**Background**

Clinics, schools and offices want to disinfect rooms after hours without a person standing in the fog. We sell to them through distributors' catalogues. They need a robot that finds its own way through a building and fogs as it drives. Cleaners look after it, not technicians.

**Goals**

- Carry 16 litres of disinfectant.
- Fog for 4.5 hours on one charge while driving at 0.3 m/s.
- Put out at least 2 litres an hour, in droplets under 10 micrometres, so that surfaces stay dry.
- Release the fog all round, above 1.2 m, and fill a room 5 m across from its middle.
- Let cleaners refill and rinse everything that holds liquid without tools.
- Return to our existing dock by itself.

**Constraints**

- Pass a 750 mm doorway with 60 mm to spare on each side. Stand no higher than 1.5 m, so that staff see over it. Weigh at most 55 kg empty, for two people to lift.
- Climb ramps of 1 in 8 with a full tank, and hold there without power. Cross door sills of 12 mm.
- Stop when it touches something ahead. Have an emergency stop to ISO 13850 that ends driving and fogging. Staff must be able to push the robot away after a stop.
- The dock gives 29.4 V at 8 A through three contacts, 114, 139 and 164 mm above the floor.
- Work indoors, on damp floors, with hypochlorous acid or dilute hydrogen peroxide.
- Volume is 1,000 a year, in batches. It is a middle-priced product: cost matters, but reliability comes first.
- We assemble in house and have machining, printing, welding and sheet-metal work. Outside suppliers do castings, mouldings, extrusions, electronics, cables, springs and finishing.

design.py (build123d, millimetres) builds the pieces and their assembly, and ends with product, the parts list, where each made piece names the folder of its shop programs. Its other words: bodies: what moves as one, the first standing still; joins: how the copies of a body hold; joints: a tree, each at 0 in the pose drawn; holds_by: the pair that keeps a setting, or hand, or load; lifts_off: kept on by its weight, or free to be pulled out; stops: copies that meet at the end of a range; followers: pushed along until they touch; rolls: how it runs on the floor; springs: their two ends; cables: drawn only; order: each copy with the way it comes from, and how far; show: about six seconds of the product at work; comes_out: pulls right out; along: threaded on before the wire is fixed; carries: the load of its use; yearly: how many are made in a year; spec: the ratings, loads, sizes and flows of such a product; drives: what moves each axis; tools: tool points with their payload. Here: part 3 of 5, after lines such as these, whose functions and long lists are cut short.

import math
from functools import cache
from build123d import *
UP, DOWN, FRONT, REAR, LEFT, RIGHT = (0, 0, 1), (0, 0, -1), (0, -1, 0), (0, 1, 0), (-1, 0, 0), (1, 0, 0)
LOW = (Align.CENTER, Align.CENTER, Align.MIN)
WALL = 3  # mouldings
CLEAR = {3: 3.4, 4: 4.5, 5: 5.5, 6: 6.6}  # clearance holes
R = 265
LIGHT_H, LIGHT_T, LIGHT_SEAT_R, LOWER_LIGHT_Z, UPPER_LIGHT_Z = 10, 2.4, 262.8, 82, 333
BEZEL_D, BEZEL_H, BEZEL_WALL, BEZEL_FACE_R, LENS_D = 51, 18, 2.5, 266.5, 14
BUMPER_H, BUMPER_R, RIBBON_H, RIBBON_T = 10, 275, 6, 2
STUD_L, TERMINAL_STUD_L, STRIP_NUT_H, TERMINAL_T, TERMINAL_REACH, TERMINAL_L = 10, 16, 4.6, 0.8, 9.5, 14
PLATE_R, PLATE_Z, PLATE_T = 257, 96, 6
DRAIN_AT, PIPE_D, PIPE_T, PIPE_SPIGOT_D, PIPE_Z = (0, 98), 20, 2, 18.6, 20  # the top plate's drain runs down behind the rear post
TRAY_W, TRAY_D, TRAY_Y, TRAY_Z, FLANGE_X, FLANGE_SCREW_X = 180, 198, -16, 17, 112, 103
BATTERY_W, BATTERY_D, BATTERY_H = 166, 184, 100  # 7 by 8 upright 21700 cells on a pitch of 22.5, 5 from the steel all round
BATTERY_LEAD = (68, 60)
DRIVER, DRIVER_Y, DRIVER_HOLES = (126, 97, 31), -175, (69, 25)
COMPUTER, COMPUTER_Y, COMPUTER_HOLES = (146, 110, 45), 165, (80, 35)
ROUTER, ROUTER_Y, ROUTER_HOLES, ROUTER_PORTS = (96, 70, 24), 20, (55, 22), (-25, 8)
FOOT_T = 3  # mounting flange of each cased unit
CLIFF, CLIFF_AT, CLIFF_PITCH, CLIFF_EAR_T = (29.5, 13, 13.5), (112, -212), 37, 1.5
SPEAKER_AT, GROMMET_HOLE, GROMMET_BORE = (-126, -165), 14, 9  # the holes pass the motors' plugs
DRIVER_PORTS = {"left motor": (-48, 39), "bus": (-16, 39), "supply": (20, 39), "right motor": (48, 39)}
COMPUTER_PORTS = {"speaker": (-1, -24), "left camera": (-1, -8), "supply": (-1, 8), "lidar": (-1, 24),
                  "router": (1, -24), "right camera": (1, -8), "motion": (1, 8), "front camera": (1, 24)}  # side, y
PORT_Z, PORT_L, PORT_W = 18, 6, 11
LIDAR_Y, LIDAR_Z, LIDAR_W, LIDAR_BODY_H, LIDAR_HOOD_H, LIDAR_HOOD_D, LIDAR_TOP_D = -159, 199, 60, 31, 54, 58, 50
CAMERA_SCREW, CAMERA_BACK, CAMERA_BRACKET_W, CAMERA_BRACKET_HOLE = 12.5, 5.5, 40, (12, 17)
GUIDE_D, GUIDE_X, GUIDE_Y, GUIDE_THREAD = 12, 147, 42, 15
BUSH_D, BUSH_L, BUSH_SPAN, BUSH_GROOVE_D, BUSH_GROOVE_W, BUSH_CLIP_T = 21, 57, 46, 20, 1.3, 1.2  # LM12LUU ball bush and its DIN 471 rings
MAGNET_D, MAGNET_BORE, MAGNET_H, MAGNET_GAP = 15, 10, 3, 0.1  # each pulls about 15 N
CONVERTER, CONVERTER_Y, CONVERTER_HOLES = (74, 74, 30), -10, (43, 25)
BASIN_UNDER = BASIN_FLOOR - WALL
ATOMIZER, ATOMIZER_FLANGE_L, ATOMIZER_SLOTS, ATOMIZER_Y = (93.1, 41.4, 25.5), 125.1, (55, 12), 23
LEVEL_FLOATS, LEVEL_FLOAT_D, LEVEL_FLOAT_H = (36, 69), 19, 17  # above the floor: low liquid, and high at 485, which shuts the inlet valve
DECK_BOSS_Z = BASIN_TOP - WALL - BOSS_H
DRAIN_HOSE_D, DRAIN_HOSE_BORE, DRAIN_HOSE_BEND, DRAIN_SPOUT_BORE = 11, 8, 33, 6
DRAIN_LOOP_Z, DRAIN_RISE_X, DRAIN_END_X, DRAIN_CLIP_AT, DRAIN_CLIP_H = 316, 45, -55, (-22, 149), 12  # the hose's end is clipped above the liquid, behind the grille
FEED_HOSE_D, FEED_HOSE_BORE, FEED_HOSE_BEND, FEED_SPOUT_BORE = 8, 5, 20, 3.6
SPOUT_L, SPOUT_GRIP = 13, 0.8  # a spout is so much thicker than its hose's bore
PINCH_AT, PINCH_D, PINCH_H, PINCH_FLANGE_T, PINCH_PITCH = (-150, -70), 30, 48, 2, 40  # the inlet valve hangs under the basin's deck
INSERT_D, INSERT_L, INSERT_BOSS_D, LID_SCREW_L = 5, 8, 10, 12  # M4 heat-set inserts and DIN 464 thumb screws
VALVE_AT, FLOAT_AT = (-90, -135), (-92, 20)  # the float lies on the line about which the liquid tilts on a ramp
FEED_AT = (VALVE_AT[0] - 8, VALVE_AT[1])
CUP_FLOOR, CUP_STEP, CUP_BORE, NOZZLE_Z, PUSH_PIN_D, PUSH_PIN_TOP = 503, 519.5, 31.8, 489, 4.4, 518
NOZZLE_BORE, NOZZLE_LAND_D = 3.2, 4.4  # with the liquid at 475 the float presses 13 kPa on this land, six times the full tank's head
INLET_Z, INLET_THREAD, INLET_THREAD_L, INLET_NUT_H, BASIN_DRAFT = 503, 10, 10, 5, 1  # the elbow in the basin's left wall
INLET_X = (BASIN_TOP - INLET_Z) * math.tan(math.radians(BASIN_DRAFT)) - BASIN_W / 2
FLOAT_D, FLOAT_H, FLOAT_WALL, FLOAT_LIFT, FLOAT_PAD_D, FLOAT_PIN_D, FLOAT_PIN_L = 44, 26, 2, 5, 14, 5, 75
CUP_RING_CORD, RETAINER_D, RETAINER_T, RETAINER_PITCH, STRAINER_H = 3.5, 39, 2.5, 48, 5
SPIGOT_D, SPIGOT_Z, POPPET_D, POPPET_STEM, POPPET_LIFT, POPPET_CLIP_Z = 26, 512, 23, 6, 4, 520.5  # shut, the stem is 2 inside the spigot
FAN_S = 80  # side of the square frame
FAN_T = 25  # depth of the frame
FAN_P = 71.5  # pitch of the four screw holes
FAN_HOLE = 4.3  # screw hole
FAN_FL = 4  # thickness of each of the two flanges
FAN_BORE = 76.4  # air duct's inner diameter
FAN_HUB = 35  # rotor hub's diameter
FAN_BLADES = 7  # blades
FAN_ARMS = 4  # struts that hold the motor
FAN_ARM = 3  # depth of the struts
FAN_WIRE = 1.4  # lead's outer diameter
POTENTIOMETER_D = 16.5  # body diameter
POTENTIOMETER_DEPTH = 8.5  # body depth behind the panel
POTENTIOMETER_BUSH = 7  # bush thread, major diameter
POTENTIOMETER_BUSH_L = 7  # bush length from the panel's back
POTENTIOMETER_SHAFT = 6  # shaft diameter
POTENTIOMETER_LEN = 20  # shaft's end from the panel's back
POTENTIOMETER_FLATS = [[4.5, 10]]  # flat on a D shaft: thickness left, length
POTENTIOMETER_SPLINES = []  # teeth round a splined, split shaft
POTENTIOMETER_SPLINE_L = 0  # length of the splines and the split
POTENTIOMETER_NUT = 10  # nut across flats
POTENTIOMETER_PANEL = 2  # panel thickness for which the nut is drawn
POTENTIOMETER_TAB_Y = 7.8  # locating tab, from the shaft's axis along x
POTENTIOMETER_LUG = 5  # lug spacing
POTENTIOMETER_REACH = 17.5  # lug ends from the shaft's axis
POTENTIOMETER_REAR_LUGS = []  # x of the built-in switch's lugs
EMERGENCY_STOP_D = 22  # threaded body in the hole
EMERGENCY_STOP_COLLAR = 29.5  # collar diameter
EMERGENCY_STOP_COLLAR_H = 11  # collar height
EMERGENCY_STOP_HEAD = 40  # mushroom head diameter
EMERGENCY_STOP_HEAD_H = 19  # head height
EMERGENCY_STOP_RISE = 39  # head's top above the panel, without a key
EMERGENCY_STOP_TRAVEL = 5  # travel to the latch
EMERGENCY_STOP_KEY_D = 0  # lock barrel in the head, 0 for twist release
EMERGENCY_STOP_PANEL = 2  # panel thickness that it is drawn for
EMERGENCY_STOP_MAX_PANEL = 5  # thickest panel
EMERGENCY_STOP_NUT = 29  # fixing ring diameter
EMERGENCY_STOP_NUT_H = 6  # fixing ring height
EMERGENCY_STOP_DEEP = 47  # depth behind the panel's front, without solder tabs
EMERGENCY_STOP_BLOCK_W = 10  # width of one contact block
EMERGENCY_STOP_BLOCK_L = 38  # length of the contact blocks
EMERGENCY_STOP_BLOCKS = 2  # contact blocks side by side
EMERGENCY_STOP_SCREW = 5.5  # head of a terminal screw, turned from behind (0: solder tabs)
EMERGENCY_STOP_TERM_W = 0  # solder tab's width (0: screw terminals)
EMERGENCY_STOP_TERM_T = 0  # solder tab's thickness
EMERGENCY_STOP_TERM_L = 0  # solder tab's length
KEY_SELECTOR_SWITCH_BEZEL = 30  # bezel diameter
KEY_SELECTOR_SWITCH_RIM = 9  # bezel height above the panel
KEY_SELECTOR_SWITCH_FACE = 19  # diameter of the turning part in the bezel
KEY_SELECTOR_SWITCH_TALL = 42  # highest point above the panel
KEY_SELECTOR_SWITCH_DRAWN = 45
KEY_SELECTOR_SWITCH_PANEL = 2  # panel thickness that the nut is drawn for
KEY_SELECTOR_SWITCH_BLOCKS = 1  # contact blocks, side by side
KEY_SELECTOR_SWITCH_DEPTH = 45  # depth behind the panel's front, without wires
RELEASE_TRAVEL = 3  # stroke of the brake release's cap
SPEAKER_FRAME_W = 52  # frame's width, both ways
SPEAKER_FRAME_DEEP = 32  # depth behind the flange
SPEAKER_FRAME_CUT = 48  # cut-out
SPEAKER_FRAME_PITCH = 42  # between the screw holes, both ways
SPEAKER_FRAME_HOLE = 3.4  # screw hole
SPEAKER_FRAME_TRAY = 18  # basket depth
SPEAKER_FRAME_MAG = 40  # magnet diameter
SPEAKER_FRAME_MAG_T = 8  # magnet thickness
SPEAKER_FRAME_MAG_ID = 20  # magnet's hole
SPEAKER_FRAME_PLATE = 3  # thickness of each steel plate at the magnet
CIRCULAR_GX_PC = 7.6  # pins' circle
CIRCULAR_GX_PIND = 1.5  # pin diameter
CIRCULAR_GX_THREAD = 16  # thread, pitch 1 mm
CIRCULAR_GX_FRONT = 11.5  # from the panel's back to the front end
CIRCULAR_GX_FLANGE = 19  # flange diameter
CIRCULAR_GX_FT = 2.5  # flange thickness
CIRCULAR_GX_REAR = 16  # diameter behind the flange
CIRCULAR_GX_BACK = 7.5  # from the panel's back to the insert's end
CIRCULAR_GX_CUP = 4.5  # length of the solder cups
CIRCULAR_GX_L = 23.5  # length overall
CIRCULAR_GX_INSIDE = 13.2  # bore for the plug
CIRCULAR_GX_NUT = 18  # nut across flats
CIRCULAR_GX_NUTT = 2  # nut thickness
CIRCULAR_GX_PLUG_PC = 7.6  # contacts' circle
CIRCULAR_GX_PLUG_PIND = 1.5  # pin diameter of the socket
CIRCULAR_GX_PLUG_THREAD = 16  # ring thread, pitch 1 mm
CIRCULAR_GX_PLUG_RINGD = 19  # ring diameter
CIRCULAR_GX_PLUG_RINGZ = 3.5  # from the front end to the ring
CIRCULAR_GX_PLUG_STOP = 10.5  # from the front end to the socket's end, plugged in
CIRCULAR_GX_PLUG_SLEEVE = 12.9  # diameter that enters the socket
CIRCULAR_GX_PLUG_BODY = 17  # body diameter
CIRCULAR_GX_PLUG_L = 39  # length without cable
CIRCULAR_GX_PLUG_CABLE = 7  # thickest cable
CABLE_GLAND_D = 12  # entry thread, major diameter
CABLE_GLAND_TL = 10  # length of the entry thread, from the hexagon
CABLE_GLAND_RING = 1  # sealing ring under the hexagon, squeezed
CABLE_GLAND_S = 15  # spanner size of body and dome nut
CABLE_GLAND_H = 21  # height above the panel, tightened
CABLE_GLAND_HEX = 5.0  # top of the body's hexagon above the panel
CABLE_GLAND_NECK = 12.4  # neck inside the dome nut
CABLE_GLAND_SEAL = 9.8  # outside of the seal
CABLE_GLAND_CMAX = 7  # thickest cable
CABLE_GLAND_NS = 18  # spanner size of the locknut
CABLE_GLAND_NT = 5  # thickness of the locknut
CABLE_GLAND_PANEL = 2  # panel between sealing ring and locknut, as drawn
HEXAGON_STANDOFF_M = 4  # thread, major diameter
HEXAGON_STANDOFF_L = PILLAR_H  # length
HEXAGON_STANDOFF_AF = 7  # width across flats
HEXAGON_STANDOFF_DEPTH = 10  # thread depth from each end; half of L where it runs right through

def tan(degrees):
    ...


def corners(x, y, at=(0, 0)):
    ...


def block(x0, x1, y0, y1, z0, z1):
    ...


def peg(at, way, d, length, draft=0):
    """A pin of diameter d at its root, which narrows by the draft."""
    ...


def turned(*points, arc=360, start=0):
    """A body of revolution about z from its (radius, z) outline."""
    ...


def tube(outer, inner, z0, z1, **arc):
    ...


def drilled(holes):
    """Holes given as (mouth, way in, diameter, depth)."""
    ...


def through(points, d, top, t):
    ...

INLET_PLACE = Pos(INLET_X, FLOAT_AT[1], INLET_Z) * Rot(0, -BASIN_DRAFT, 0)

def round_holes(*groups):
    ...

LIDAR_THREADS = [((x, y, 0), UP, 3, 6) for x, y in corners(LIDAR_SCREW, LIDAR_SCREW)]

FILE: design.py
def make_lidar_body():
    with BuildPart() as body:
        with BuildSketch():
            RectangleRounded(LIDAR_W, LIDAR_W, 6)
        extrude(amount=LIDAR_BODY_H)
        add(peg((0, LIDAR_W / 2, 14), REAR, 12, 10))  # M12 socket
        add(drilled(LIDAR_THREADS) + [peg((0, 0, LIDAR_BODY_H), DOWN, 8.1, 15)], mode=Mode.SUBTRACT)
    return body.part


def make_lidar_hood():
    foot, top = LIDAR_HOOD_D / 2, LIDAR_TOP_D / 2
    with BuildPart() as hood:
        add(turned((foot, 0), (foot, 6), (top + 0.5, LIDAR_HOOD_H - 12), (top + 1.2, LIDAR_HOOD_H - 12), (top, LIDAR_HOOD_H), (0, LIDAR_HOOD_H), (0, LIDAR_HOOD_H - 2), (top - 2.5, LIDAR_HOOD_H - 2), (foot - 2, 0)))
    return hood.part


def make_lidar_mirror():
    with BuildPart() as head:
        add([peg((0, 0, 0.2), UP, 36, 44), peg((0, 0, -14.8), UP, 8, 16)])
        split(bisect_by=Plane((0, 0, 27), z_dir=(0, -1, 1)), keep=Keep.BOTTOM)
    return head.part


def make_camera():
    """The origin is where its board meets the bezel; the lens looks along z."""
    with BuildPart() as camera:
        add([block(-16, 16, -16, 16, -1.6, 0), block(-8, 8, -8, 8, 0, 8), peg((0, 0, 0), UP, LENS_D, BEZEL_H - 1), block(-5, 5, -3, 3, -CAMERA_BACK - 3, 0)])
        add([peg((x, y, 0), DOWN, 5.5, CAMERA_BACK) for x, y in corners(CAMERA_SCREW, CAMERA_SCREW)])
        add(drilled(through(corners(CAMERA_SCREW, CAMERA_SCREW), 3.1, 0, CAMERA_BACK)) + [peg((0, 0, BEZEL_H - 1), DOWN, 9, 1.2, 45)], mode=Mode.SUBTRACT)
    return camera.part


def make_cliff_sensor():
    """The origin is on its back; it looks along z."""
    w, d, h = CLIFF
    with BuildPart() as sensor:
        with BuildSketch():
            SlotCenterToCenter(CLIFF_PITCH, 7.5)
            add(round_holes(([(-CLIFF_PITCH / 2, 0), (CLIFF_PITCH / 2, 0)], 3.2)), mode=Mode.SUBTRACT)
        extrude(amount=CLIFF_EAR_T)
        add([block(-w / 2, w / 2, -d / 2, d / 2, 0, h - 6), block(-w / 2, w / 2, -4.2, 4.2, 0, h), block(-5, 5, -d / 2 - 6, 0, 1, 7)])  # case, lens hood and socket
        add([peg((x, 0, h), DOWN, 6.5, 1.5, 30) for x in (-10, 10)], mode=Mode.SUBTRACT)
    return sensor.part


def cased_unit(size, holes, hole_d, fins=0):
    """A box on a mounting flange, with cooling fins on top."""
    w, d, h = size
    with BuildPart() as unit:
        with BuildSketch():
            RectangleRounded(2 * holes[0] + 11, min(d, 2 * holes[1] + 14), 2)
            add(round_holes((corners(*holes), hole_d)), mode=Mode.SUBTRACT)
        extrude(amount=FOOT_T)
        with BuildSketch():
            RectangleRounded(w, d, 3)
        extrude(amount=h)
        if fins:
            with BuildSketch(Plane.XY.offset(h)):
                with GridLocations((w - 12) / fins, 0, fins, 1):
                    Rectangle((w - 12) / fins - 2.5, d + 2)
            extrude(amount=-6, mode=Mode.SUBTRACT)
    return unit.part


def port(at, way):
    """A keyed socket on a unit's face."""
    with BuildPart() as socket:
        with BuildSketch(Plane(at, z_dir=way)):
            RectangleRounded(PORT_W, PORT_W, 1)
        extrude(amount=PORT_L)
        with BuildSketch(Plane(at, z_dir=way).offset(PORT_L)):
            Rectangle(PORT_W - 2, PORT_W - 2)
            with Locations((0, PORT_W / 2 - 1)):
                Rectangle(2, 1, mode=Mode.SUBTRACT)
        extrude(amount=-2, mode=Mode.SUBTRACT)
    return socket.part


def make_driver():
    with BuildPart() as driver:
        add(cased_unit(DRIVER, DRIVER_HOLES, CLEAR[4], 12))
        add(block(4 - DRIVER[0] / 2, DRIVER[0] / 2 - 4, 30, DRIVER[1] / 2, 0, DRIVER[2]))
        add([port((x, y, DRIVER[2]), UP) for x, y in DRIVER_PORTS.values()])
    return driver.part


def make_computer():
    with BuildPart() as computer:
        add(cased_unit(COMPUTER, COMPUTER_HOLES, CLEAR[4], 16))
        add([port((s * COMPUTER[0] / 2, y, PORT_Z), (s, 0, 0)) for s, y in COMPUTER_PORTS.values()])
    return computer.part


def make_router():
    with BuildPart() as router:
        add(cased_unit(ROUTER, ROUTER_HOLES, CLEAR[3]))
        add([port((ROUTER_PORTS[0], ROUTER[1] / 2, PORT_Z), REAR), port((ROUTER[0] / 2, ROUTER_PORTS[1], PORT_Z), RIGHT)])
        add([peg((s * 30, 24, ROUTER[2]), UP, 10, 34, 2) for s in (-1, 1)])  # aerials
    return router.part


def make_converter():
    return cased_unit(CONVERTER, CONVERTER_HOLES, CLEAR[3], 8)


def make_battery():
    with BuildPart() as battery:
        Box(BATTERY_W, BATTERY_D, BATTERY_H, align=LOW)
        fillet(battery.edges(), 4)
        add(peg((BATTERY_LEAD[0], BATTERY_LEAD[1] - TRAY_Y, BATTERY_H), UP, 14, 8, 5))  # the lead's strain relief
    return battery.part


def light_strip(arc, start):
    return tube(2 * (LIGHT_SEAT_R + LIGHT_T), 2 * LIGHT_SEAT_R, 0, LIGHT_H, arc=arc, start=start)


def make_ribbon_switch():
    return tube(2 * (R + RIBBON_T), 2 * R, -RIBBON_H / 2, RIBBON_H / 2, arc=178, start=181)


def make_atomizer():
    w, d, h = ATOMIZER
    with BuildPart() as module:
        with BuildSketch():
            RectangleRounded(ATOMIZER_FLANGE_L, d, 2)
            with Locations(*corners(*ATOMIZER_SLOTS)):
                SlotOverall(7.5, 4.5, mode=Mode.SUBTRACT)
        extrude(amount=0.8)
        add([block(-w / 2, w / 2, -d / 2, d / 2, 0, h), peg((w / 2, 0, h / 2), RIGHT, 10, 11, 5)])
        for x in (-23, 23):  # each disc lies under a threaded ring
            add(peg((x, 0, h), UP, 28, 3.5, 10))
            add([peg((x, 0, h), UP, 16, 3.5), block(x - 1.2, x + 1.2, -15, 15, h + 2, h + 4)], mode=Mode.SUBTRACT)
        add(peg((0, -13, h), UP, 9, 10))  # level probe
        with Locations((0, -13, 39)):
            Sphere(7)
    return module.part


def make_level_switch():
    top = LEVEL_FLOATS[-1] + LEVEL_FLOAT_H + 8
    with BuildPart() as switch:
        add(turned((0, -12), (4, -12), (4, 0), (8, 0), (8, 4), (3, 4), (3, top), (6, top), (6, top + 2), (0, top + 2)))
        for z in LEVEL_FLOATS:  # each float lies on its collar
            add([peg((0, 0, z), DOWN, 14, 2), peg((0, 0, z), UP, LEVEL_FLOAT_D, LEVEL_FLOAT_H)])
    return switch.part


def make_inlet_elbow():
    """The origin is where its flange meets the basin's wall. The float shuts the tail that points down."""
    reach, end = FLOAT_AT[0] - INLET_X, -INLET_THREAD_L - SPOUT_L
    drop = INLET_Z + reach * tan(BASIN_DRAFT) - NOZZLE_Z
    with BuildPart() as elbow:
        add([peg((0, 0, 0), RIGHT, 16, 4), peg((0, 0, 0), RIGHT, 9, reach + 4.5), peg((0, 0, 0), LEFT, INLET_THREAD, INLET_THREAD_L)])
        add(peg((-INLET_THREAD_L, 0, 0), LEFT, FEED_HOSE_BORE + SPOUT_GRIP, SPOUT_L, 1))
        add(peg((reach, 0, -drop), UP, NOZZLE_LAND_D, drop, -4))
        add([peg((end, 0, 0), RIGHT, FEED_SPOUT_BORE, reach + 2 - end), peg((reach, 0, 0), DOWN, NOZZLE_BORE, drop)], mode=Mode.SUBTRACT)
    return elbow.part


def make_pinch_valve():
    """The hose runs along y through the origin, and is laid into the slot from the side."""
    r = FEED_HOSE_D / 2
    with BuildPart() as valve:
        with BuildSketch(Plane.XY.offset(PINCH_H)):
            SlotCenterToCenter(PINCH_PITCH, 12, rotation=90)
            add(round_holes(([(0, -PINCH_PITCH / 2), (0, PINCH_PITCH / 2)], 3.9)), mode=Mode.SUBTRACT)
        extrude(amount=-PINCH_FLANGE_T)
        add([peg((0, 0, PINCH_H), DOWN, PINCH_D, PINCH_H - 12), peg((0, 0, 12), DOWN, 22, 22)])
        add([block(-1.5 * r, PINCH_D, -PINCH_D, PINCH_D, -r, r), peg((0, 0, 0), UP, 11.1, 30)], mode=Mode.SUBTRACT)
    return valve.part


def make_pinch_plunger():
    with BuildPart() as plunger:
        add(peg((0, 0, FEED_HOSE_D / 2), UP, 11, 25.8))
        add([block(-6, 6, s, 6 * s, 0, FEED_HOSE_D / 2 + FEED_HOSE_BORE) for s in (-1, 1)], mode=Mode.SUBTRACT)
    return plunger.part


def hose(d, bore, bend, *points):
    with BuildPart() as length:
        with BuildLine() as way:
            FilletPolyline(*points, radius=bend)
        with BuildSketch(Plane(points[0], z_dir=Vector(points[1]) - Vector(points[0]))):
            Circle(d / 2)
            Circle(bore / 2, mode=Mode.SUBTRACT)
        sweep(path=way.line)
    return length.part


PINCH_Z, DRAIN_END_Z = DECK_BOSS_Z - PINCH_H, DECK_BOSS_Z - DRAIN_CLIP_H


def make_feed_hose():
    """From the cup through the inlet valve to the elbow; it has no high point where air could gather."""
    x, y = PINCH_AT
    turn, end = ((INLET_PLACE * Pos(-INLET_THREAD_L - reach, 0, 0)).position for reach in (SPOUT_L + FEED_HOSE_BEND + 1, 1))
    return hose(FEED_HOSE_D, FEED_HOSE_BORE, FEED_HOSE_BEND, (*FEED_AT, CUP_FLOOR - WALL - 1), (*FEED_AT, PINCH_Z), (x, y - 35, PINCH_Z), (x, y + 30, PINCH_Z), turn, end)

def make_drain_hose():
    """With the grille off, it is drawn out over the shoulder and siphons the basin into a bucket."""
    x, y = DRAIN_RISE_X, DRAIN_CLIP_AT[1]
    return hose(DRAIN_HOSE_D, DRAIN_HOSE_BORE, DRAIN_HOSE_BEND, (*DRAIN_AT, BASIN_UNDER - 1), (*DRAIN_AT, DRAIN_LOOP_Z), (x, y, DRAIN_LOOP_Z), (x, y, DRAIN_END_Z), (DRAIN_END_X, y, DRAIN_END_Z))


def make_drain_plug():
    r = (DRAIN_HOSE_BORE + SPOUT_GRIP) / 2
    return turned((0, -SPOUT_L), (r - 1, -SPOUT_L), (r, 3 - SPOUT_L), (r, 0), (6.5, 0), (6.5, 7), (5.5, 8), (0, 8))


def make_hose_clip():
    """It hangs from its screw; the hose lies along x and is pulled out downward."""
    with BuildPart() as clip:
        add(block(-6, 6, -7.2, 7.2, 0, -DRAIN_CLIP_H - 4))
        add([peg((-6, 0, -DRAIN_CLIP_H), RIGHT, DRAIN_HOSE_D - 0.4, 12), block(-6, 6, -4.3, 4.3, -DRAIN_CLIP_H, -2 * DRAIN_CLIP_H)], mode=Mode.SUBTRACT)
        add([peg((0, 0, 0), DOWN, 3.9, DRAIN_CLIP_H), peg((0, 0, -PINCH_FLANGE_T), DOWN, 7.4, DRAIN_CLIP_H)], mode=Mode.SUBTRACT)
    return clip.part


def make_strainer():
    """Its frame, which stands round the cup's pin."""
    with BuildPart() as strainer:
        add([tube(PUSH_PIN_D + 3, PUSH_PIN_D + 0.2, 0, STRAINER_H), tube(SPIGOT_D, SPIGOT_D - 3, 0, STRAINER_H)])
        with PolarLocations(0, 3):
            add(block(PUSH_PIN_D / 2 + 1, SPIGOT_D / 2 - 1, -0.6, 0.6, STRAINER_H - 1.5, STRAINER_H))
    return strainer.part


def make_thumb_screw():
    """DIN 464 M4; the collar bears on z = 0."""
    with BuildPart() as fastener:
        add(turned((0, -LID_SCREW_L), (1.55, -LID_SCREW_L), (2, 0.45 - LID_SCREW_L), (2, 0), (4, 0), (4, 6), (8, 6), (8, 9.1), (7.6, 9.5), (0, 9.5)))
        with PolarLocations(8, 24):
            add(block(-0.3, 0.3, -0.3, 0.3, 6, 9.5), mode=Mode.SUBTRACT)
    return fastener.part


def hexagon_nut(d, across, h, flange=0):
    with BuildPart() as nut:
        add(peg((0, 0, 0), UP, across * 1.155, h))
        chamfer(nut.edges().filter_by(GeomType.CIRCLE), across * 0.07)
        with BuildSketch():
            RegularPolygon(across / 2, 6, major_radius=False)
        extrude(amount=h, mode=Mode.INTERSECT)
        if flange:
            add(peg((0, 0, 0), UP, flange, 1))
        add(peg((0, 0, 0), UP, d, h), mode=Mode.SUBTRACT)
    return nut.part


def make_lock_nut():
    """ISO 10511 M4, with its nylon insert."""
    with BuildPart() as nut:
        add([hexagon_nut(4, 7, 3.2), turned((2, 3.2), (3.3, 3.2), (3.3, 4.5), (2.8, 5), (2, 5))])
    return nut.part


def make_grommet():
    r, bore = GROMMET_HOLE / 2, GROMMET_BORE / 2
    with BuildPart() as bush:
        add(turned((r - 1.3, -2.5), (r - 0.5, -2.5), (r + 0.45, -0.3), (r + 0.45, 0), (r - 0.05, 0), (r - 0.05, PLATE_T), (r + 1.5, PLATE_T), (r + 1.5, PLATE_T + 1.5),
                   (bore, PLATE_T + 1.5), (bore, PLATE_T), (r - 1.3, PLATE_T)))
        with PolarLocations(r, 4):  # slits that let its barbs give
            add(block(-2, 2, -0.8, 0.8, -3, PLATE_T - 1), mode=Mode.SUBTRACT)
        add(block(0, 2 * r, -0.2, 0.2, 0, 2 * PLATE_T), mode=Mode.SUBTRACT)  # it opens here to go round a lead
    return bush.part


def o_ring(bore, cord):
    with BuildPart() as ring:
        Torus((bore + cord) / 2, cord / 2)
    return ring.part


def circlip(groove, t, lug, back, hole, wide, gap):
    """A DIN 471 ring as it sits in its groove."""
    inner, across = groove / 2, (gap + wide) / 2
    with BuildPart() as ring:
        with BuildSketch() as flat:
            with Locations((0, 0.2 * back)):  # it thins towards its lugs
                Circle(inner + 0.8 * back)
            with Locations((-across, -0.6 * inner), (across, -0.6 * inner)):
                Rectangle(wide, inner + lug, align=(Align.CENTER, Align.MAX))
            Circle(inner + lug, mode=Mode.INTERSECT)
            Circle(inner, mode=Mode.SUBTRACT)
            Rectangle(gap, inner + 2 * lug, align=(Align.CENTER, Align.MAX), mode=Mode.SUBTRACT)
            fillet(flat.vertices(), 0.15 * back)
            down = math.sqrt((inner + lug - hole) ** 2 - across ** 2)
            with Locations((-across, -down), (across, -down)):  # for the pliers
                Circle(hole / 2, mode=Mode.SUBTRACT)
        extrude(amount=t)
    return ring.part


def make_ball_bush():
    with BuildPart() as bush:
        Cylinder(BUSH_D / 2, BUSH_L, align=LOW)
        chamfer(bush.edges().filter_by(GeomType.CIRCLE), 0.4)
        add([tube(BUSH_D + 1, BUSH_GROOVE_D, (BUSH_L + s * BUSH_SPAN) / 2, (BUSH_L + s * BUSH_SPAN) / 2 - s * BUSH_GROOVE_W) for s in (-1, 1)], mode=Mode.SUBTRACT)
        add([peg((0, 0, 0), UP, 17.4, 0.6), peg((0, 0, BUSH_L), DOWN, 17.4, 0.6)], mode=Mode.SUBTRACT)  # the end seals lie a little inside the sleeve
        add(peg((0, 0, 0), UP, GUIDE_D + 0.04, BUSH_L), mode=Mode.SUBTRACT)
    return bush.part


def make_ring_magnet():
    with BuildPart() as magnet:
        add(tube(MAGNET_D, MAGNET_BORE, 0, MAGNET_H))
        fillet(magnet.edges().filter_by(GeomType.CIRCLE), 0.3)
    return magnet.part


def make_float_pin():
    r = FLOAT_PIN_D / 2
    with BuildPart() as pin:
        add(turned((0, 0), (r - 0.5, 0), (r, 0.5), (r, FLOAT_PIN_L - 0.5), (r - 0.5, FLOAT_PIN_L), (0, FLOAT_PIN_L)))
        with PolarLocations(r, 3):  # the ridges beside each groove bite 0.15 into the boss, and are drawn flush
            add(block(-0.4, 0.4, -0.3, 0.3, 0, FLOAT_PIN_L / 2), mode=Mode.SUBTRACT)
    return pin.part


def weld_stud(length):
    return turned((0, 0), (2.75, 0), (2.75, 1), (2, 1), (2, length - 0.5), (1.55, length), (0, length))


def set_screw(d, length):
    """ISO 4026; its top lies on z = 0."""
    with BuildPart() as fastener:
        add(turned((0, -length), (0.38 * d, -length), (d / 2, 0.12 * d - length), (d / 2, 0), (0, 0)))
        with BuildSketch():
            RegularPolygon(d / 4, 6, major_radius=False)
        extrude(amount=-2 * d / 3, mode=Mode.SUBTRACT)
    return fastener.part


def make_ring_terminal():
    with BuildPart() as terminal:
        with BuildSketch():
            SlotCenterToCenter(TERMINAL_REACH, 9)
            with Locations((-TERMINAL_REACH / 2, 0)):
                Circle(2.15, mode=Mode.SUBTRACT)
        extrude(amount=TERMINAL_T)
        add(tube(5.5, 3.6, TERMINAL_T, TERMINAL_L).translate((TERMINAL_REACH / 2, 0, 0)))
    return terminal.part


@cache
def screw(kind, d, length):
    """ISO 7380 button head, ISO 4762 cap or pan-head tapping screw; the head bears on z = 0."""
    if kind == "TAPPING":
        across, high, tip = 1.89 * d, 0.83 * d, [(0.1 * d, -length), (d / 2, 0.8 * d - length)]
    else:
        across, high = {"ISO7380": (min(1.9 * d, 10.5), 0.55 * d), "ISO4762": (1.5 * d + 1, d)}[kind]
        tip = [(0.39 * d, -length), (d / 2, 0.11 * d - length)]
    crown = {"TAPPING": [(0.5, 0.55), (0.43, 0.82), (0.32, 1)], "ISO7380": [(0.5, 0.15), (0.45, 0.42), (0.35, 0.76), (0.22, 1)], "ISO4762": [(0.5, 0.9), (0.45, 1)]}[kind]
    with BuildPart() as fastener:
        add(turned((0, -length), *tip, (d / 2, 0), (across / 2, 0), *[(u * across, v * high) for u, v in crown], (0, high)))
        with BuildSketch(Plane.XY.offset(high)):
            if kind == "TAPPING":
                Rectangle(d, d / 4)
                Rectangle(d / 4, d)
            else:
                RegularPolygon((0.31 if kind == "ISO7380" else 0.42) * d, 6, major_radius=False)
        extrude(amount=-0.55 * high, mode=Mode.SUBTRACT)
    return fastener.part


# ---------------------------------------------------------------- bought: catalogue units


def make_fan_frame():
    with BuildPart() as frame:
        with BuildSketch(Plane.XY, Plane.XY.offset(FAN_T - FAN_FL)):
            RectangleRounded(FAN_S, FAN_S, (FAN_S - FAN_P) * 0.42)
        extrude(amount=FAN_FL)
        with Locations((0, 0, FAN_T / 2)):
            Cylinder(FAN_S / 2 - 0.2, FAN_T)
            Cylinder(FAN_BORE / 2, FAN_T, mode=Mode.SUBTRACT)
        with Locations((0, 0, FAN_ARM / 2)):
            Cylinder(FAN_HUB / 2, FAN_ARM)  # motor's base, with the circuit board inside
        reach = (FAN_BORE + 1 - FAN_HUB) / 2 + 1
        for k in range(FAN_ARMS):
            with Locations(Location((0, 0, 0), (0, 0, 360 / FAN_ARMS * k - 90)) * Location((FAN_HUB / 2 - 1 + reach / 2, 0, FAN_ARM / 2))):
                Box(reach, 2 * FAN_WIRE + 1.4, FAN_ARM)
        with Locations(*[(x, y, FAN_T / 2) for x in (-FAN_P / 2, FAN_P / 2) for y in (-FAN_P / 2, FAN_P / 2)]):
            Cylinder(FAN_HOLE / 2, FAN_T, mode=Mode.SUBTRACT)
        with Locations((0, -FAN_HUB / 2 + 1 - FAN_S / 2, FAN_WIRE / 2)):
            Box(2 * FAN_WIRE + 0.1, FAN_S, FAN_WIRE + 0.1, mode=Mode.SUBTRACT)  # the leads' channel, out through the flange
    return frame.part


def make_fan_rotor():
    low, high = FAN_ARM + 0.4, FAN_T - 0.5
    tall, tip = high - low - 0.8, FAN_BORE / 2 - 0.012 * FAN_S - 0.1
    with BuildPart() as blade:
        for r, lean in ((FAN_HUB / 2 - 0.6, 48), (tip + 2, 28)):
            c, s = math.cos(math.radians(lean)), math.sin(math.radians(lean))
            half = tall / s / 2 * 0.94
            with BuildSketch(Plane((r, 0, (low + high) / 2), (0, c, s), (1, 0, 0))):
                with BuildLine():
                    ThreePointArc((-half, 0), (0, half * 0.14 + 0.5 + FAN_S / 150), (half, 0))
                    ThreePointArc((half, 0), (0, half * 0.14), (-half, 0))
                make_face()
        loft()
        with Locations((0, 0, (low + high) / 2)):
            Cylinder(tip, high - low, mode=Mode.INTERSECT)
    with BuildPart() as rotor:
        with Locations((0, 0, (low + high) / 2)):
            Cylinder(FAN_HUB / 2, high - low)
        fillet(rotor.edges().group_by(Axis.Z)[-1], FAN_HUB * 0.04)
        for k in range(FAN_BLADES):
            add(blade.part.rotate(Axis.Z, 360 / FAN_BLADES * k))
    return rotor.part


def make_potentiometer_body():
    with BuildPart() as body:
        with Locations((0, 0, -POTENTIOMETER_DEPTH / 2)):
            Cylinder(POTENTIOMETER_D / 2, POTENTIOMETER_DEPTH)
        fillet(body.edges().sort_by(Axis.Z)[0], 0.8)
        with Locations((0, -POTENTIOMETER_REACH / 2 + 2.5, -2.6)):  # the track's board, with the lugs riveted on
            Box(3 * POTENTIOMETER_LUG - 1, POTENTIOMETER_REACH - 5, 1.4)
        with Locations(*[(x, -POTENTIOMETER_REACH / 2, -3.55) for x in (-POTENTIOMETER_LUG, 0, POTENTIOMETER_LUG)]):
            Box(2.2, POTENTIOMETER_REACH, 0.5)
        with Locations(*[(x, 1 - POTENTIOMETER_REACH, -3.55) for x in (-POTENTIOMETER_LUG, 0, POTENTIOMETER_LUG)]):
            Cylinder(0.6, 1, mode=Mode.SUBTRACT)
        for x in POTENTIOMETER_REAR_LUGS:  # lugs of the built-in switch
            with Locations((x, 0, -POTENTIOMETER_DEPTH - 2.5)):
                Box(2.2, 0.5, 5)
        with Locations((0, 0, POTENTIOMETER_BUSH_L / 2)):
            Cylinder(POTENTIOMETER_BUSH / 2, POTENTIOMETER_BUSH_L)
        chamfer(body.edges().sort_by(Axis.Z)[-1], 0.3)
        with Locations((POTENTIOMETER_TAB_Y, 0, 0.5)):
            Box(0.9, 2.4, 2)  # bent from the front plate
        with Locations((0, 0, -1.5)):
            Cylinder(POTENTIOMETER_SHAFT / 2 + 0.06, POTENTIOMETER_BUSH_L + 2, align=(Align.CENTER, Align.CENTER, Align.MIN), mode=Mode.SUBTRACT)
    return body.part


def make_potentiometer_shaft():
    with BuildPart() as shaft:
        with Locations((0, 0, POTENTIOMETER_LEN / 2 - 0.7)):
            Cylinder(POTENTIOMETER_SHAFT / 2, POTENTIOMETER_LEN + 1.4)
        chamfer(shaft.edges().sort_by(Axis.Z)[-1], 0.5)
        for thick, length in POTENTIOMETER_FLATS:
            with Locations((0, thick - POTENTIOMETER_SHAFT / 2 + 5, POTENTIOMETER_LEN - length / 2)):
                Box(10, 10, length, mode=Mode.SUBTRACT)
        for teeth in POTENTIOMETER_SPLINES:
            with Locations((0, 0, POTENTIOMETER_LEN - POTENTIOMETER_SPLINE_L / 2)):
                Box(1, 10, POTENTIOMETER_SPLINE_L, mode=Mode.SUBTRACT)  # the split lets the knob spring on
                with PolarLocations(POTENTIOMETER_SHAFT / 2, teeth, start_angle=180 / teeth):
                    Box(0.5, 0.4, POTENTIOMETER_SPLINE_L, mode=Mode.SUBTRACT)
    return shaft.part


def make_potentiometer_nut():
    with BuildPart() as nut:
        with BuildSketch(Plane.XY.offset(POTENTIOMETER_PANEL)):
            Circle(POTENTIOMETER_NUT / 2 + 0.8)  # washer
        extrude(amount=0.5)
        with BuildSketch(Plane.XY.offset(POTENTIOMETER_PANEL + 0.5)):
            RegularPolygon(POTENTIOMETER_NUT / 2, 6, major_radius=False)
        extrude(amount=2)
        with Locations((0, 0, POTENTIOMETER_PANEL)):
            Cylinder(POTENTIOMETER_BUSH / 2 + 0.03, 10, mode=Mode.SUBTRACT)
    return nut.part


def make_emergency_stop_body():
    with BuildPart() as body:
        Cylinder(EMERGENCY_STOP_COLLAR / 2, EMERGENCY_STOP_COLLAR_H, align=(Align.CENTER, Align.CENTER, Align.MIN))
        fillet(body.edges().group_by(Axis.Z)[-1], 1.2)
        Cylinder(EMERGENCY_STOP_D / 2, EMERGENCY_STOP_MAX_PANEL + EMERGENCY_STOP_NUT_H + 2, rotation=(180, 0, 0), align=(Align.CENTER, Align.CENTER, Align.MIN))
        with Locations((0, 0, EMERGENCY_STOP_COLLAR_H)):
            Cylinder(0.41 * EMERGENCY_STOP_D + 0.15, 2 * EMERGENCY_STOP_TRAVEL + 2, mode=Mode.SUBTRACT)  # the head's stem slides here
    return body.part


def make_emergency_stop_head():
    with BuildPart() as head:
        with Locations((0, 0, EMERGENCY_STOP_RISE - EMERGENCY_STOP_HEAD_H / 2)):
            Cylinder(EMERGENCY_STOP_HEAD / 2, EMERGENCY_STOP_HEAD_H)
        fillet(head.edges().group_by(Axis.Z)[-1], 0.5 * EMERGENCY_STOP_HEAD_H)
        fillet(head.edges().group_by(Axis.Z)[0], 1.5)
        with Locations((0, 0, EMERGENCY_STOP_COLLAR_H - 0.8)):
            Cylinder(0.41 * EMERGENCY_STOP_D, EMERGENCY_STOP_RISE - EMERGENCY_STOP_COLLAR_H - 2, align=(Align.CENTER, Align.CENTER, Align.MIN))
        if EMERGENCY_STOP_KEY_D:
            with Locations((0, 0, EMERGENCY_STOP_RISE - 1)):
                Cylinder(EMERGENCY_STOP_KEY_D / 2, 5, align=(Align.CENTER, Align.CENTER, Align.MIN))
            with Locations((0, 0, EMERGENCY_STOP_RISE + 4)):
                Box(2, 0.55 * EMERGENCY_STOP_KEY_D, 6, mode=Mode.SUBTRACT)  # keyway
        else:
            with BuildSketch(Plane.XY.offset(EMERGENCY_STOP_RISE)):  # arrows that show the way to turn
                for a in (0, 120, 240):
                    SlotArc(CenterArc((0, 0), 0.19 * EMERGENCY_STOP_HEAD, a, 60), 0.035 * EMERGENCY_STOP_HEAD)
                    with Locations(Location((0.19 * EMERGENCY_STOP_HEAD * math.cos(math.radians(a)), 0.19 * EMERGENCY_STOP_HEAD * math.sin(math.radians(a)), 0), (0, 0, a + 30))):
                        RegularPolygon(0.07 * EMERGENCY_STOP_HEAD, 3)
            extrude(amount=-0.7, mode=Mode.SUBTRACT)
    return head.part


def make_emergency_stop_nut():
    with BuildPart() as nut:
        with Locations((0, 0, -EMERGENCY_STOP_PANEL - EMERGENCY_STOP_NUT_H / 2)):
            Cylinder(EMERGENCY_STOP_NUT / 2, EMERGENCY_STOP_NUT_H)
            with PolarLocations(EMERGENCY_STOP_NUT / 2, 12):
                Cylinder(0.05 * EMERGENCY_STOP_NUT, EMERGENCY_STOP_NUT_H, mode=Mode.SUBTRACT)
            Cylinder(EMERGENCY_STOP_D / 2, EMERGENCY_STOP_NUT_H, mode=Mode.SUBTRACT)
    return nut.part


def make_emergency_stop_contacts():
    top = -EMERGENCY_STOP_MAX_PANEL - EMERGENCY_STOP_NUT_H - 2
    with BuildPart() as contacts:
        with Locations((0, 0, top - 3)):
            Box(EMERGENCY_STOP_COLLAR, EMERGENCY_STOP_COLLAR, 6)  # coupling on the body's end
        fillet(contacts.edges().filter_by(Axis.Z), 2)
        with Locations((0, 0, (top - 6 - EMERGENCY_STOP_DEEP) / 2)):
            with GridLocations(EMERGENCY_STOP_BLOCK_W, 0, EMERGENCY_STOP_BLOCKS, 1):
                Box(EMERGENCY_STOP_BLOCK_W - 0.3, EMERGENCY_STOP_BLOCK_L, EMERGENCY_STOP_DEEP + top - 6)
        if EMERGENCY_STOP_SCREW:
            with GridLocations(EMERGENCY_STOP_BLOCK_W, EMERGENCY_STOP_BLOCK_L, EMERGENCY_STOP_BLOCKS, 2):
                with Locations((0, 0, 8 - EMERGENCY_STOP_DEEP)):
                    Box(4.5, 12, 4.5, mode=Mode.SUBTRACT)  # the wire goes in at the block's end
            with GridLocations(EMERGENCY_STOP_BLOCK_W, EMERGENCY_STOP_BLOCK_L - 10, EMERGENCY_STOP_BLOCKS, 2):
                with Locations((0, 0, -EMERGENCY_STOP_DEEP)):
                    Cylinder(EMERGENCY_STOP_SCREW / 2 + 0.5, 6, mode=Mode.SUBTRACT)
                with Locations((0, 0, 2.2 - EMERGENCY_STOP_DEEP)):
                    Cylinder(EMERGENCY_STOP_SCREW / 2, 2.4)  # terminal screw, sunk
                with Locations((0, 0, 1 - EMERGENCY_STOP_DEEP)):
                    Box(EMERGENCY_STOP_SCREW, 1, 1.6, mode=Mode.SUBTRACT)
        else:
            with Locations((0, 0, -EMERGENCY_STOP_DEEP - EMERGENCY_STOP_TERM_L / 2)):
                with GridLocations(EMERGENCY_STOP_BLOCK_W, EMERGENCY_STOP_BLOCK_L - 1.6 * EMERGENCY_STOP_TERM_W, EMERGENCY_STOP_BLOCKS, 2):
                    Box(EMERGENCY_STOP_TERM_W, EMERGENCY_STOP_TERM_T, EMERGENCY_STOP_TERM_L)
    return contacts.part


def make_key_selector_switch_head():
    with BuildPart() as head:
        with Locations((0, 0, KEY_SELECTOR_SWITCH_RIM / 2)):
            Cylinder(KEY_SELECTOR_SWITCH_BEZEL / 2, KEY_SELECTOR_SWITCH_RIM)
        chamfer(head.edges().group_by(Axis.Z)[-1], 1.5)
        with Locations((0, 0, -8)):
            Cylinder(11, 16)  # M22 barrel through the panel
        with Locations((0, 0, KEY_SELECTOR_SWITCH_RIM / 2 + 1)):
            Cylinder(KEY_SELECTOR_SWITCH_FACE / 2 + 0.15, KEY_SELECTOR_SWITCH_RIM - 2, mode=Mode.SUBTRACT)  # pocket for the turning part
        with Locations((0, 0, -9)):
            Cylinder(8, 14, mode=Mode.SUBTRACT)
    return head.part


def make_key_selector_switch_nut():
    with BuildPart() as nut:
        with Locations((0, 0, -KEY_SELECTOR_SWITCH_PANEL - 2.5)):
            Cylinder(14.3, 5)
            Cylinder(11, 5, mode=Mode.SUBTRACT)
            with PolarLocations(14.6, 12):
                Cylinder(1.2, 5, mode=Mode.SUBTRACT)  # grips for the ring spanner
    return nut.part


def make_key_selector_switch_lock():
    with BuildPart() as lock:
        with Locations((0, 0, KEY_SELECTOR_SWITCH_RIM / 2 + 1.75)):
            Cylinder(KEY_SELECTOR_SWITCH_FACE / 2, KEY_SELECTOR_SWITCH_RIM - 0.5)
        chamfer(lock.edges().group_by(Axis.Z)[-1], 0.6)
        with Locations((0, 0, (KEY_SELECTOR_SWITCH_RIM + KEY_SELECTOR_SWITCH_TALL) / 2 - 6)):
            Box(2, 8, KEY_SELECTOR_SWITCH_TALL - KEY_SELECTOR_SWITCH_RIM - 12)  # the key's blade
        with BuildSketch(Plane.YZ):
            with Locations((0, KEY_SELECTOR_SWITCH_TALL - 10)):
                RectangleRounded(24, 20, 7)
            with Locations((0, KEY_SELECTOR_SWITCH_TALL - 5)):
                Circle(2.5, mode=Mode.SUBTRACT)  # for a key ring
        extrude(amount=1, both=True)
    return lock.part.rotate(Axis.Z, KEY_SELECTOR_SWITCH_DRAWN)


def make_release_cap():
    """The flush cap of the brake release, which has the bezel, nut and contact block of the key switch's series."""
    with BuildPart() as cap:
        add(peg((0, 0, KEY_SELECTOR_SWITCH_RIM), DOWN, KEY_SELECTOR_SWITCH_FACE, KEY_SELECTOR_SWITCH_RIM - 2 - RELEASE_TRAVEL))
        chamfer(cap.edges().sort_by(Axis.Z)[-1], 0.6)
    return cap.part


def make_key_selector_switch_contacts():
    deep = KEY_SELECTOR_SWITCH_DEPTH - 20
    with BuildPart() as block:
        with Locations((0, 0, -16)):
            Box(30, 34, 8)  # carrier, clamped on the barrel
        with Locations((0, 0, -14)):
            Cylinder(11.05, 4, mode=Mode.SUBTRACT)
        with Locations((0, 0, -20 - deep / 2)):
            with GridLocations(20, 1, KEY_SELECTOR_SWITCH_BLOCKS, 1):
                Box(9.8, 40, deep)
        with Locations((0, 0, -KEY_SELECTOR_SWITCH_DEPTH)):
            with GridLocations(20, 30, KEY_SELECTOR_SWITCH_BLOCKS, 2):
                Cylinder(3.3, 8, mode=Mode.SUBTRACT)
        with Locations((0, 0, -KEY_SELECTOR_SWITCH_DEPTH + 3)):
            with GridLocations(20, 30, KEY_SELECTOR_SWITCH_BLOCKS, 2):
                Cylinder(2.9, 2)  # terminal screws
                with Locations((0, 0, -1)):
                    Box(5, 0.8, 1.2, mode=Mode.SUBTRACT)
        with Locations((0, 0, -KEY_SELECTOR_SWITCH_DEPTH + 8)):
            with GridLocations(20, 40, KEY_SELECTOR_SWITCH_BLOCKS, 2):
                Box(5, 8, 4, mode=Mode.SUBTRACT)  # wire entries
    return block.part


def make_speaker_frame_frame():
    a, b = SPEAKER_FRAME_CUT / 2 - 1.5, min(SPEAKER_FRAME_MAG / 2 + 3, SPEAKER_FRAME_CUT / 2 - 2)
    with BuildPart() as frame:
        with BuildSketch(Plane.XZ):  # 0.8 mm sheet, pressed to a bowl
            with BuildLine():
                Polyline((0, -SPEAKER_FRAME_TRAY), (b, -SPEAKER_FRAME_TRAY), (a + 0.9, 0), (a + 0.9, 0.8), (a, 0.8), (b - 0.9, -SPEAKER_FRAME_TRAY + 0.8), (0, -SPEAKER_FRAME_TRAY + 0.8), close=True)
            make_face()
        revolve(axis=Axis.Z)
        with PolarLocations((a + b) / 2, 4):
            with Locations((0, 0, -SPEAKER_FRAME_TRAY * 0.48)):
                Box(12, SPEAKER_FRAME_CUT * 0.42, SPEAKER_FRAME_TRAY * 0.5, mode=Mode.SUBTRACT)  # windows behind the cone
        with BuildSketch():
            with BuildSketch(mode=Mode.PRIVATE) as rounds:
                Circle(SPEAKER_FRAME_W / 2)
                with GridLocations(SPEAKER_FRAME_PITCH, SPEAKER_FRAME_PITCH, 2, 2):
                    Circle(SPEAKER_FRAME_HOLE)
            make_hull(rounds.sketch.edges())
            Circle(a, mode=Mode.SUBTRACT)
            with GridLocations(SPEAKER_FRAME_PITCH, SPEAKER_FRAME_PITCH, 2, 2):
                Circle(SPEAKER_FRAME_HOLE / 2, mode=Mode.SUBTRACT)
        extrude(amount=0.8)
        with Locations((0, 0, -SPEAKER_FRAME_TRAY), (0, 0, -SPEAKER_FRAME_TRAY - SPEAKER_FRAME_PLATE - SPEAKER_FRAME_MAG_T)):
            Cylinder(SPEAKER_FRAME_MAG / 2 - 1, SPEAKER_FRAME_PLATE, align=(Align.CENTER, Align.CENTER, Align.MAX))
        with Locations((0, 0, -SPEAKER_FRAME_TRAY)):
            Cylinder(SPEAKER_FRAME_MAG_ID / 2 - 2, SPEAKER_FRAME_DEEP - SPEAKER_FRAME_TRAY, align=(Align.CENTER, Align.CENTER, Align.MAX))  # the pole
    return frame.part


def make_speaker_frame_magnet():
    with BuildPart() as magnet:
        with Locations((0, 0, -SPEAKER_FRAME_TRAY - SPEAKER_FRAME_PLATE)):
            Cylinder(SPEAKER_FRAME_MAG / 2, SPEAKER_FRAME_MAG_T, align=(Align.CENTER, Align.CENTER, Align.MAX))
            Cylinder(SPEAKER_FRAME_MAG_ID / 2, SPEAKER_FRAME_MAG_T, align=(Align.CENTER, Align.CENTER, Align.MAX), mode=Mode.SUBTRACT)
        chamfer(magnet.edges().filter_by(GeomType.CIRCLE), 0.5)
    return magnet.part


def make_speaker_frame_cone():
    a, c, low, roll = SPEAKER_FRAME_CUT / 2 - 1.5, SPEAKER_FRAME_MAG_ID / 2 - 1.4, -SPEAKER_FRAME_TRAY + 2.5, 0.08 * SPEAKER_FRAME_W
    with BuildPart() as cone:
        with BuildSketch(Plane.XZ):  # edge, half-round roll, cone and dust cap: one curve drawn twice, 0.4 mm apart
            with BuildLine():
                for z in (0.8, 1.2):
                    Line((a + 1.5, z), (a - 0.5, z))
                    ThreePointArc((a - 0.5, z), (a - 0.5 - roll / 2, z + 0.35 * roll), (a - 0.5 - roll, z))
                    Line((a - 0.5 - roll, z), (c, low + z))
                    ThreePointArc((c, low + z), (c / 2, low + z + 0.26 * c), (0, low + z + 0.35 * c))
                Line((a + 1.5, 0.8), (a + 1.5, 1.2))
                Line((0, low + 0.35 * c + 0.8), (0, low + 0.35 * c + 1.2))
            make_face()
        revolve(axis=Axis.Z)
        with BuildSketch(Plane.XY.offset(0.8)):  # the card ring that holds the edge down
            Circle(SPEAKER_FRAME_W / 2 - 0.5)
            Circle(a + 0.5, mode=Mode.SUBTRACT)
            with GridLocations(SPEAKER_FRAME_PITCH, SPEAKER_FRAME_PITCH, 2, 2):
                Circle(SPEAKER_FRAME_HOLE, mode=Mode.SUBTRACT)
        extrude(amount=1.2)
    return cone.part


def make_speaker_frame_terminals():
    inner = SPEAKER_FRAME_MAG / 2 - 0.9
    long = min(SPEAKER_FRAME_CUT / 2 - 0.8, SPEAKER_FRAME_MAG / 2 + 8) - inner  # so that the tags pass the cut-out
    with BuildPart() as terminals:
        with Locations((0, -inner, -SPEAKER_FRAME_TRAY)):
            Box(10, 2.8, 1, align=(Align.CENTER, Align.MAX, Align.MAX))  # fibre board under the bowl's floor
        with Locations((-3, -inner, -SPEAKER_FRAME_TRAY - 1), (3, -inner, -SPEAKER_FRAME_TRAY - 1)):
            Box(2.4, long, 0.5, align=(Align.CENTER, Align.MAX, Align.MAX))
    return terminals.part


def make_circular_gx_shell():
    with BuildPart() as shell:
        with BuildSketch(Plane.XY.offset(-CIRCULAR_GX_BACK)):
            Circle(CIRCULAR_GX_REAR / 2)
        extrude(amount=CIRCULAR_GX_BACK)
        with BuildSketch(Plane.XY.offset(-CIRCULAR_GX_FT)):
            Circle(CIRCULAR_GX_FLANGE / 2)
        extrude(amount=CIRCULAR_GX_FT)
        with BuildSketch():
            Circle(CIRCULAR_GX_THREAD / 2)
        extrude(amount=CIRCULAR_GX_FRONT)
        chamfer(shell.faces().sort_by(Axis.Z)[-1].edges(), 0.4)
        Cylinder(CIRCULAR_GX_INSIDE / 2, 3 * CIRCULAR_GX_L, mode=Mode.SUBTRACT)
        with Locations((0, CIRCULAR_GX_INSIDE / 2, 0)):  # the slot for the plug's key
            Box(2.2, 1.2, CIRCULAR_GX_FRONT + 1, align=(Align.CENTER, Align.CENTER, Align.MIN), mode=Mode.SUBTRACT)
    return shell.part


def circular_gx_insert(count):
    with BuildPart() as insert:
        with Locations((0, 0, -CIRCULAR_GX_BACK)):
            Cylinder(CIRCULAR_GX_INSIDE / 2 - 0.03, CIRCULAR_GX_BACK + 1, align=(Align.CENTER, Align.CENTER, Align.MIN))
        with PolarLocations(CIRCULAR_GX_PC / 2, count, start_angle=90 + 180 / count):
            Cylinder(CIRCULAR_GX_PIND / 2 + 0.03, 3 * CIRCULAR_GX_L, mode=Mode.SUBTRACT)
    return insert.part


def circular_gx_pins(count):
    with BuildPart() as pins:
        with BuildSketch(Plane.XY.offset(-CIRCULAR_GX_BACK - CIRCULAR_GX_CUP)) as ends:
            with PolarLocations(CIRCULAR_GX_PC / 2, count, start_angle=90 + 180 / count):
                Circle(CIRCULAR_GX_PIND / 2)
        extrude(amount=CIRCULAR_GX_L - 2)
        chamfer(pins.faces().group_by(Axis.Z)[-1].edges(), 0.2 * CIRCULAR_GX_PIND)
        with BuildSketch(Plane.XY.offset(-CIRCULAR_GX_BACK - CIRCULAR_GX_CUP)):  # hollow ends for the solder
            with PolarLocations(CIRCULAR_GX_PC / 2, count, start_angle=90 + 180 / count):
                Circle(0.32 * CIRCULAR_GX_PIND)
        extrude(amount=CIRCULAR_GX_CUP - 0.5, mode=Mode.SUBTRACT)
    return pins.part


def make_circular_gx_nut():
    with BuildPart() as nut:
        with BuildSketch(Plane.XY.offset(2)):
            RegularPolygon(CIRCULAR_GX_NUT / 2, 6, major_radius=False)
            Circle(CIRCULAR_GX_THREAD / 2 + 0.04, mode=Mode.SUBTRACT)
        extrude(amount=CIRCULAR_GX_NUTT)
    return nut.part


def make_circular_gx_plug_body():
    back = CIRCULAR_GX_PLUG_STOP + 3.7
    with BuildPart() as body:
        Cylinder(CIRCULAR_GX_PLUG_SLEEVE / 2, back, align=(Align.CENTER, Align.CENTER, Align.MIN))
        with Locations((0, 0, CIRCULAR_GX_PLUG_STOP + 0.2)):  # keeps the ring on
            Cylinder(CIRCULAR_GX_PLUG_SLEEVE / 2 + 0.7, 1.3, align=(Align.CENTER, Align.CENTER, Align.MIN))
        with Locations((0, CIRCULAR_GX_PLUG_SLEEVE / 2 - 0.2, 0)):  # the key
            Box(1.8, 0.9, CIRCULAR_GX_PLUG_STOP, align=(Align.CENTER, Align.CENTER, Align.MIN))
        with BuildSketch(Plane.XZ):
            Polygon((0, back), (CIRCULAR_GX_PLUG_BODY / 2, back), (CIRCULAR_GX_PLUG_BODY / 2, CIRCULAR_GX_PLUG_L - 11), (CIRCULAR_GX_PLUG_CABLE / 2 + 2, CIRCULAR_GX_PLUG_L - 8), (CIRCULAR_GX_PLUG_CABLE / 2 + 2, CIRCULAR_GX_PLUG_L), (0, CIRCULAR_GX_PLUG_L), align=None)
        revolve(axis=Axis.Z)
        with Locations((0, 0, CIRCULAR_GX_PLUG_L - 3.5)):  # the cable clamp: two ears, drawn together by two screws
            Box(CIRCULAR_GX_PLUG_BODY, 5, 5)
            Box(CIRCULAR_GX_PLUG_BODY + 1, 1.2, 8, mode=Mode.SUBTRACT)
        with Locations(*[Location((s * (CIRCULAR_GX_PLUG_BODY / 2 - 1.6), -2.5, CIRCULAR_GX_PLUG_L - 3.5), (90, 0, 0)) for s in (-1, 1)]):
            Cylinder(1.5, 1.2, align=(Align.CENTER, Align.CENTER, Align.MIN))
        with Locations(*[(s * (CIRCULAR_GX_PLUG_BODY / 2 - 1.6), -3.7, CIRCULAR_GX_PLUG_L - 3.5) for s in (-1, 1)]):
            Box(3, 1.2, 0.6, mode=Mode.SUBTRACT)
        Cylinder(CIRCULAR_GX_PLUG_CABLE / 2, 3 * CIRCULAR_GX_PLUG_L, mode=Mode.SUBTRACT)
        Cylinder(CIRCULAR_GX_PLUG_SLEEVE / 2 - 0.7, back, align=(Align.CENTER, Align.CENTER, Align.MIN), mode=Mode.SUBTRACT)
    return body.part


def make_circular_gx_plug_ring():
    with BuildPart() as ring:
        with BuildSketch(Plane.XY.offset(CIRCULAR_GX_PLUG_RINGZ)):
            Circle(CIRCULAR_GX_PLUG_RINGD / 2)
            with PolarLocations(CIRCULAR_GX_PLUG_RINGD / 2, 30):  # the grip
                Rectangle(0.7, 0.8, mode=Mode.SUBTRACT)
        extrude(amount=CIRCULAR_GX_PLUG_STOP + 3.6 - CIRCULAR_GX_PLUG_RINGZ)
        Cylinder(CIRCULAR_GX_PLUG_THREAD / 2 + 0.04, CIRCULAR_GX_PLUG_STOP + 1.6, align=(Align.CENTER, Align.CENTER, Align.MIN), mode=Mode.SUBTRACT)
        Cylinder(CIRCULAR_GX_PLUG_SLEEVE / 2 + 0.1, 3 * CIRCULAR_GX_PLUG_L, mode=Mode.SUBTRACT)
    return ring.part


def circular_gx_plug_insert(count):
    with BuildPart() as insert:
        with BuildSketch(Plane.XY.offset(0.4)):
            Circle(CIRCULAR_GX_PLUG_SLEEVE / 2 - 0.73)
            with PolarLocations(CIRCULAR_GX_PLUG_PC / 2, count, start_angle=90 + 180 / count):
                Circle(CIRCULAR_GX_PLUG_PIND / 2 + 0.38, mode=Mode.SUBTRACT)
        extrude(amount=CIRCULAR_GX_PLUG_STOP + 2)
    return insert.part


def cable_gland_helper(s, z, h):
    with BuildPart() as hexagon:
        with Locations((0, 0, z)):
            Cylinder(0.578 * s, h, align=(Align.CENTER, Align.CENTER, Align.MIN))
        chamfer(hexagon.faces().sort_by(Axis.Z)[-1].edges(), 0.05 * s)
        with BuildSketch(Plane.XY.offset(z)):
            RegularPolygon(s / 2, 6, major_radius=False)
        extrude(amount=h, mode=Mode.INTERSECT)
    return hexagon.part


def make_cable_gland_body():
    r, top, end = CABLE_GLAND_D / 2, 0.66 * CABLE_GLAND_H, CABLE_GLAND_RING - CABLE_GLAND_TL
    with BuildPart() as body:
        add(cable_gland_helper(CABLE_GLAND_S, CABLE_GLAND_RING, CABLE_GLAND_HEX - CABLE_GLAND_RING))
        with BuildSketch(Plane.XZ):  # entry thread below, neck for the dome nut above
            Polygon((0, end), (r - 0.7, end), (r, end + 0.7), (r, CABLE_GLAND_RING + 0.5), (CABLE_GLAND_NECK / 2, CABLE_GLAND_RING + 0.5), (CABLE_GLAND_NECK / 2, top), (0, top), align=None)
        revolve(axis=Axis.Z)
        with BuildSketch(Plane.XZ):  # cable bore, and the pocket of the seal
            Polygon((0, -CABLE_GLAND_TL - 1), (CABLE_GLAND_CMAX / 2 + 0.4, -CABLE_GLAND_TL - 1), (CABLE_GLAND_CMAX / 2 + 0.4, CABLE_GLAND_HEX), (CABLE_GLAND_SEAL / 2, CABLE_GLAND_HEX), (CABLE_GLAND_SEAL / 2, top + 1), (0, top + 1), align=None)
        revolve(axis=Axis.Z, mode=Mode.SUBTRACT)
    return body.part

def make_cable_gland_seal():
    with BuildPart() as seal:
        with BuildSketch(Plane.XZ):
            Polygon((CABLE_GLAND_CMAX / 2, CABLE_GLAND_HEX), (CABLE_GLAND_SEAL / 2 - 0.05, CABLE_GLAND_HEX), (CABLE_GLAND_SEAL / 2 - 0.05, 0.7 * CABLE_GLAND_H), (CABLE_GLAND_CMAX / 2 + 0.6, 0.93 * CABLE_GLAND_H), (CABLE_GLAND_CMAX / 2, 0.93 * CABLE_GLAND_H), align=None)
        revolve(axis=Axis.Z)
        with BuildSketch():  # the sealing ring under the hexagon
            Circle(CABLE_GLAND_S / 2)
            Circle(CABLE_GLAND_D / 2 + 0.1, mode=Mode.SUBTRACT)
        extrude(amount=CABLE_GLAND_RING)
    return seal.part


def make_cable_gland_dome_nut():
    low, mouth = CABLE_GLAND_HEX + 1, CABLE_GLAND_CMAX / 2 + 0.7
    with BuildPart() as nut:
        add(cable_gland_helper(CABLE_GLAND_S, low, 0.64 * CABLE_GLAND_H - low))
        with BuildSketch(Plane.XZ):  # the rounded dome
            with BuildLine():
                Polyline((0, low), (0.48 * CABLE_GLAND_S, low), (0.48 * CABLE_GLAND_S, 0.7 * CABLE_GLAND_H))
                RadiusArc((0.48 * CABLE_GLAND_S, 0.7 * CABLE_GLAND_H), (mouth + 0.5, CABLE_GLAND_H), -0.42 * CABLE_GLAND_S)
                Polyline((mouth + 0.5, CABLE_GLAND_H), (0, CABLE_GLAND_H), (0, low))
            make_face()
        revolve(axis=Axis.Z)
        with BuildSketch(Plane.XZ):  # thread, then the cone that squeezes the seal
            Polygon((0, low - 1), (CABLE_GLAND_NECK / 2 + 0.05, low - 1), (CABLE_GLAND_NECK / 2 + 0.05, 0.67 * CABLE_GLAND_H), (CABLE_GLAND_SEAL / 2, 0.7 * CABLE_GLAND_H + 0.1), (mouth, 0.93 * CABLE_GLAND_H), (mouth, CABLE_GLAND_H + 1), (0, CABLE_GLAND_H + 1), align=None)
        revolve(axis=Axis.Z, mode=Mode.SUBTRACT)
    return nut.part


def make_cable_gland_locknut():
    with BuildPart() as nut:
        add(cable_gland_helper(CABLE_GLAND_NS, CABLE_GLAND_PANEL, CABLE_GLAND_NT), rotation=(180, 0, 0))
        Cylinder(CABLE_GLAND_D / 2 + 0.05, 4 * CABLE_GLAND_H, mode=Mode.SUBTRACT)
    return nut.part


def make_hexagon_standoff_standoff():
    up = (Align.CENTER, Align.CENTER, Align.MIN)
    with BuildPart() as standoff:
        Cylinder(0.59 * HEXAGON_STANDOFF_AF, HEXAGON_STANDOFF_L, align=up)
        chamfer(standoff.edges().filter_by(GeomType.CIRCLE), 0.08 * HEXAGON_STANDOFF_AF)  # turned ends, which cut the hexagon's corners
        with BuildSketch():
            RegularPolygon(HEXAGON_STANDOFF_AF / 2, 6, major_radius=False, rotation=30)
        extrude(amount=HEXAGON_STANDOFF_L, mode=Mode.INTERSECT)
        with Locations((0, 0, 0), (0, 0, HEXAGON_STANDOFF_L - HEXAGON_STANDOFF_DEPTH)):
            Cylinder(HEXAGON_STANDOFF_M / 2, HEXAGON_STANDOFF_DEPTH, align=up, mode=Mode.SUBTRACT)  # threads, at their major diameter
    return standoff.part
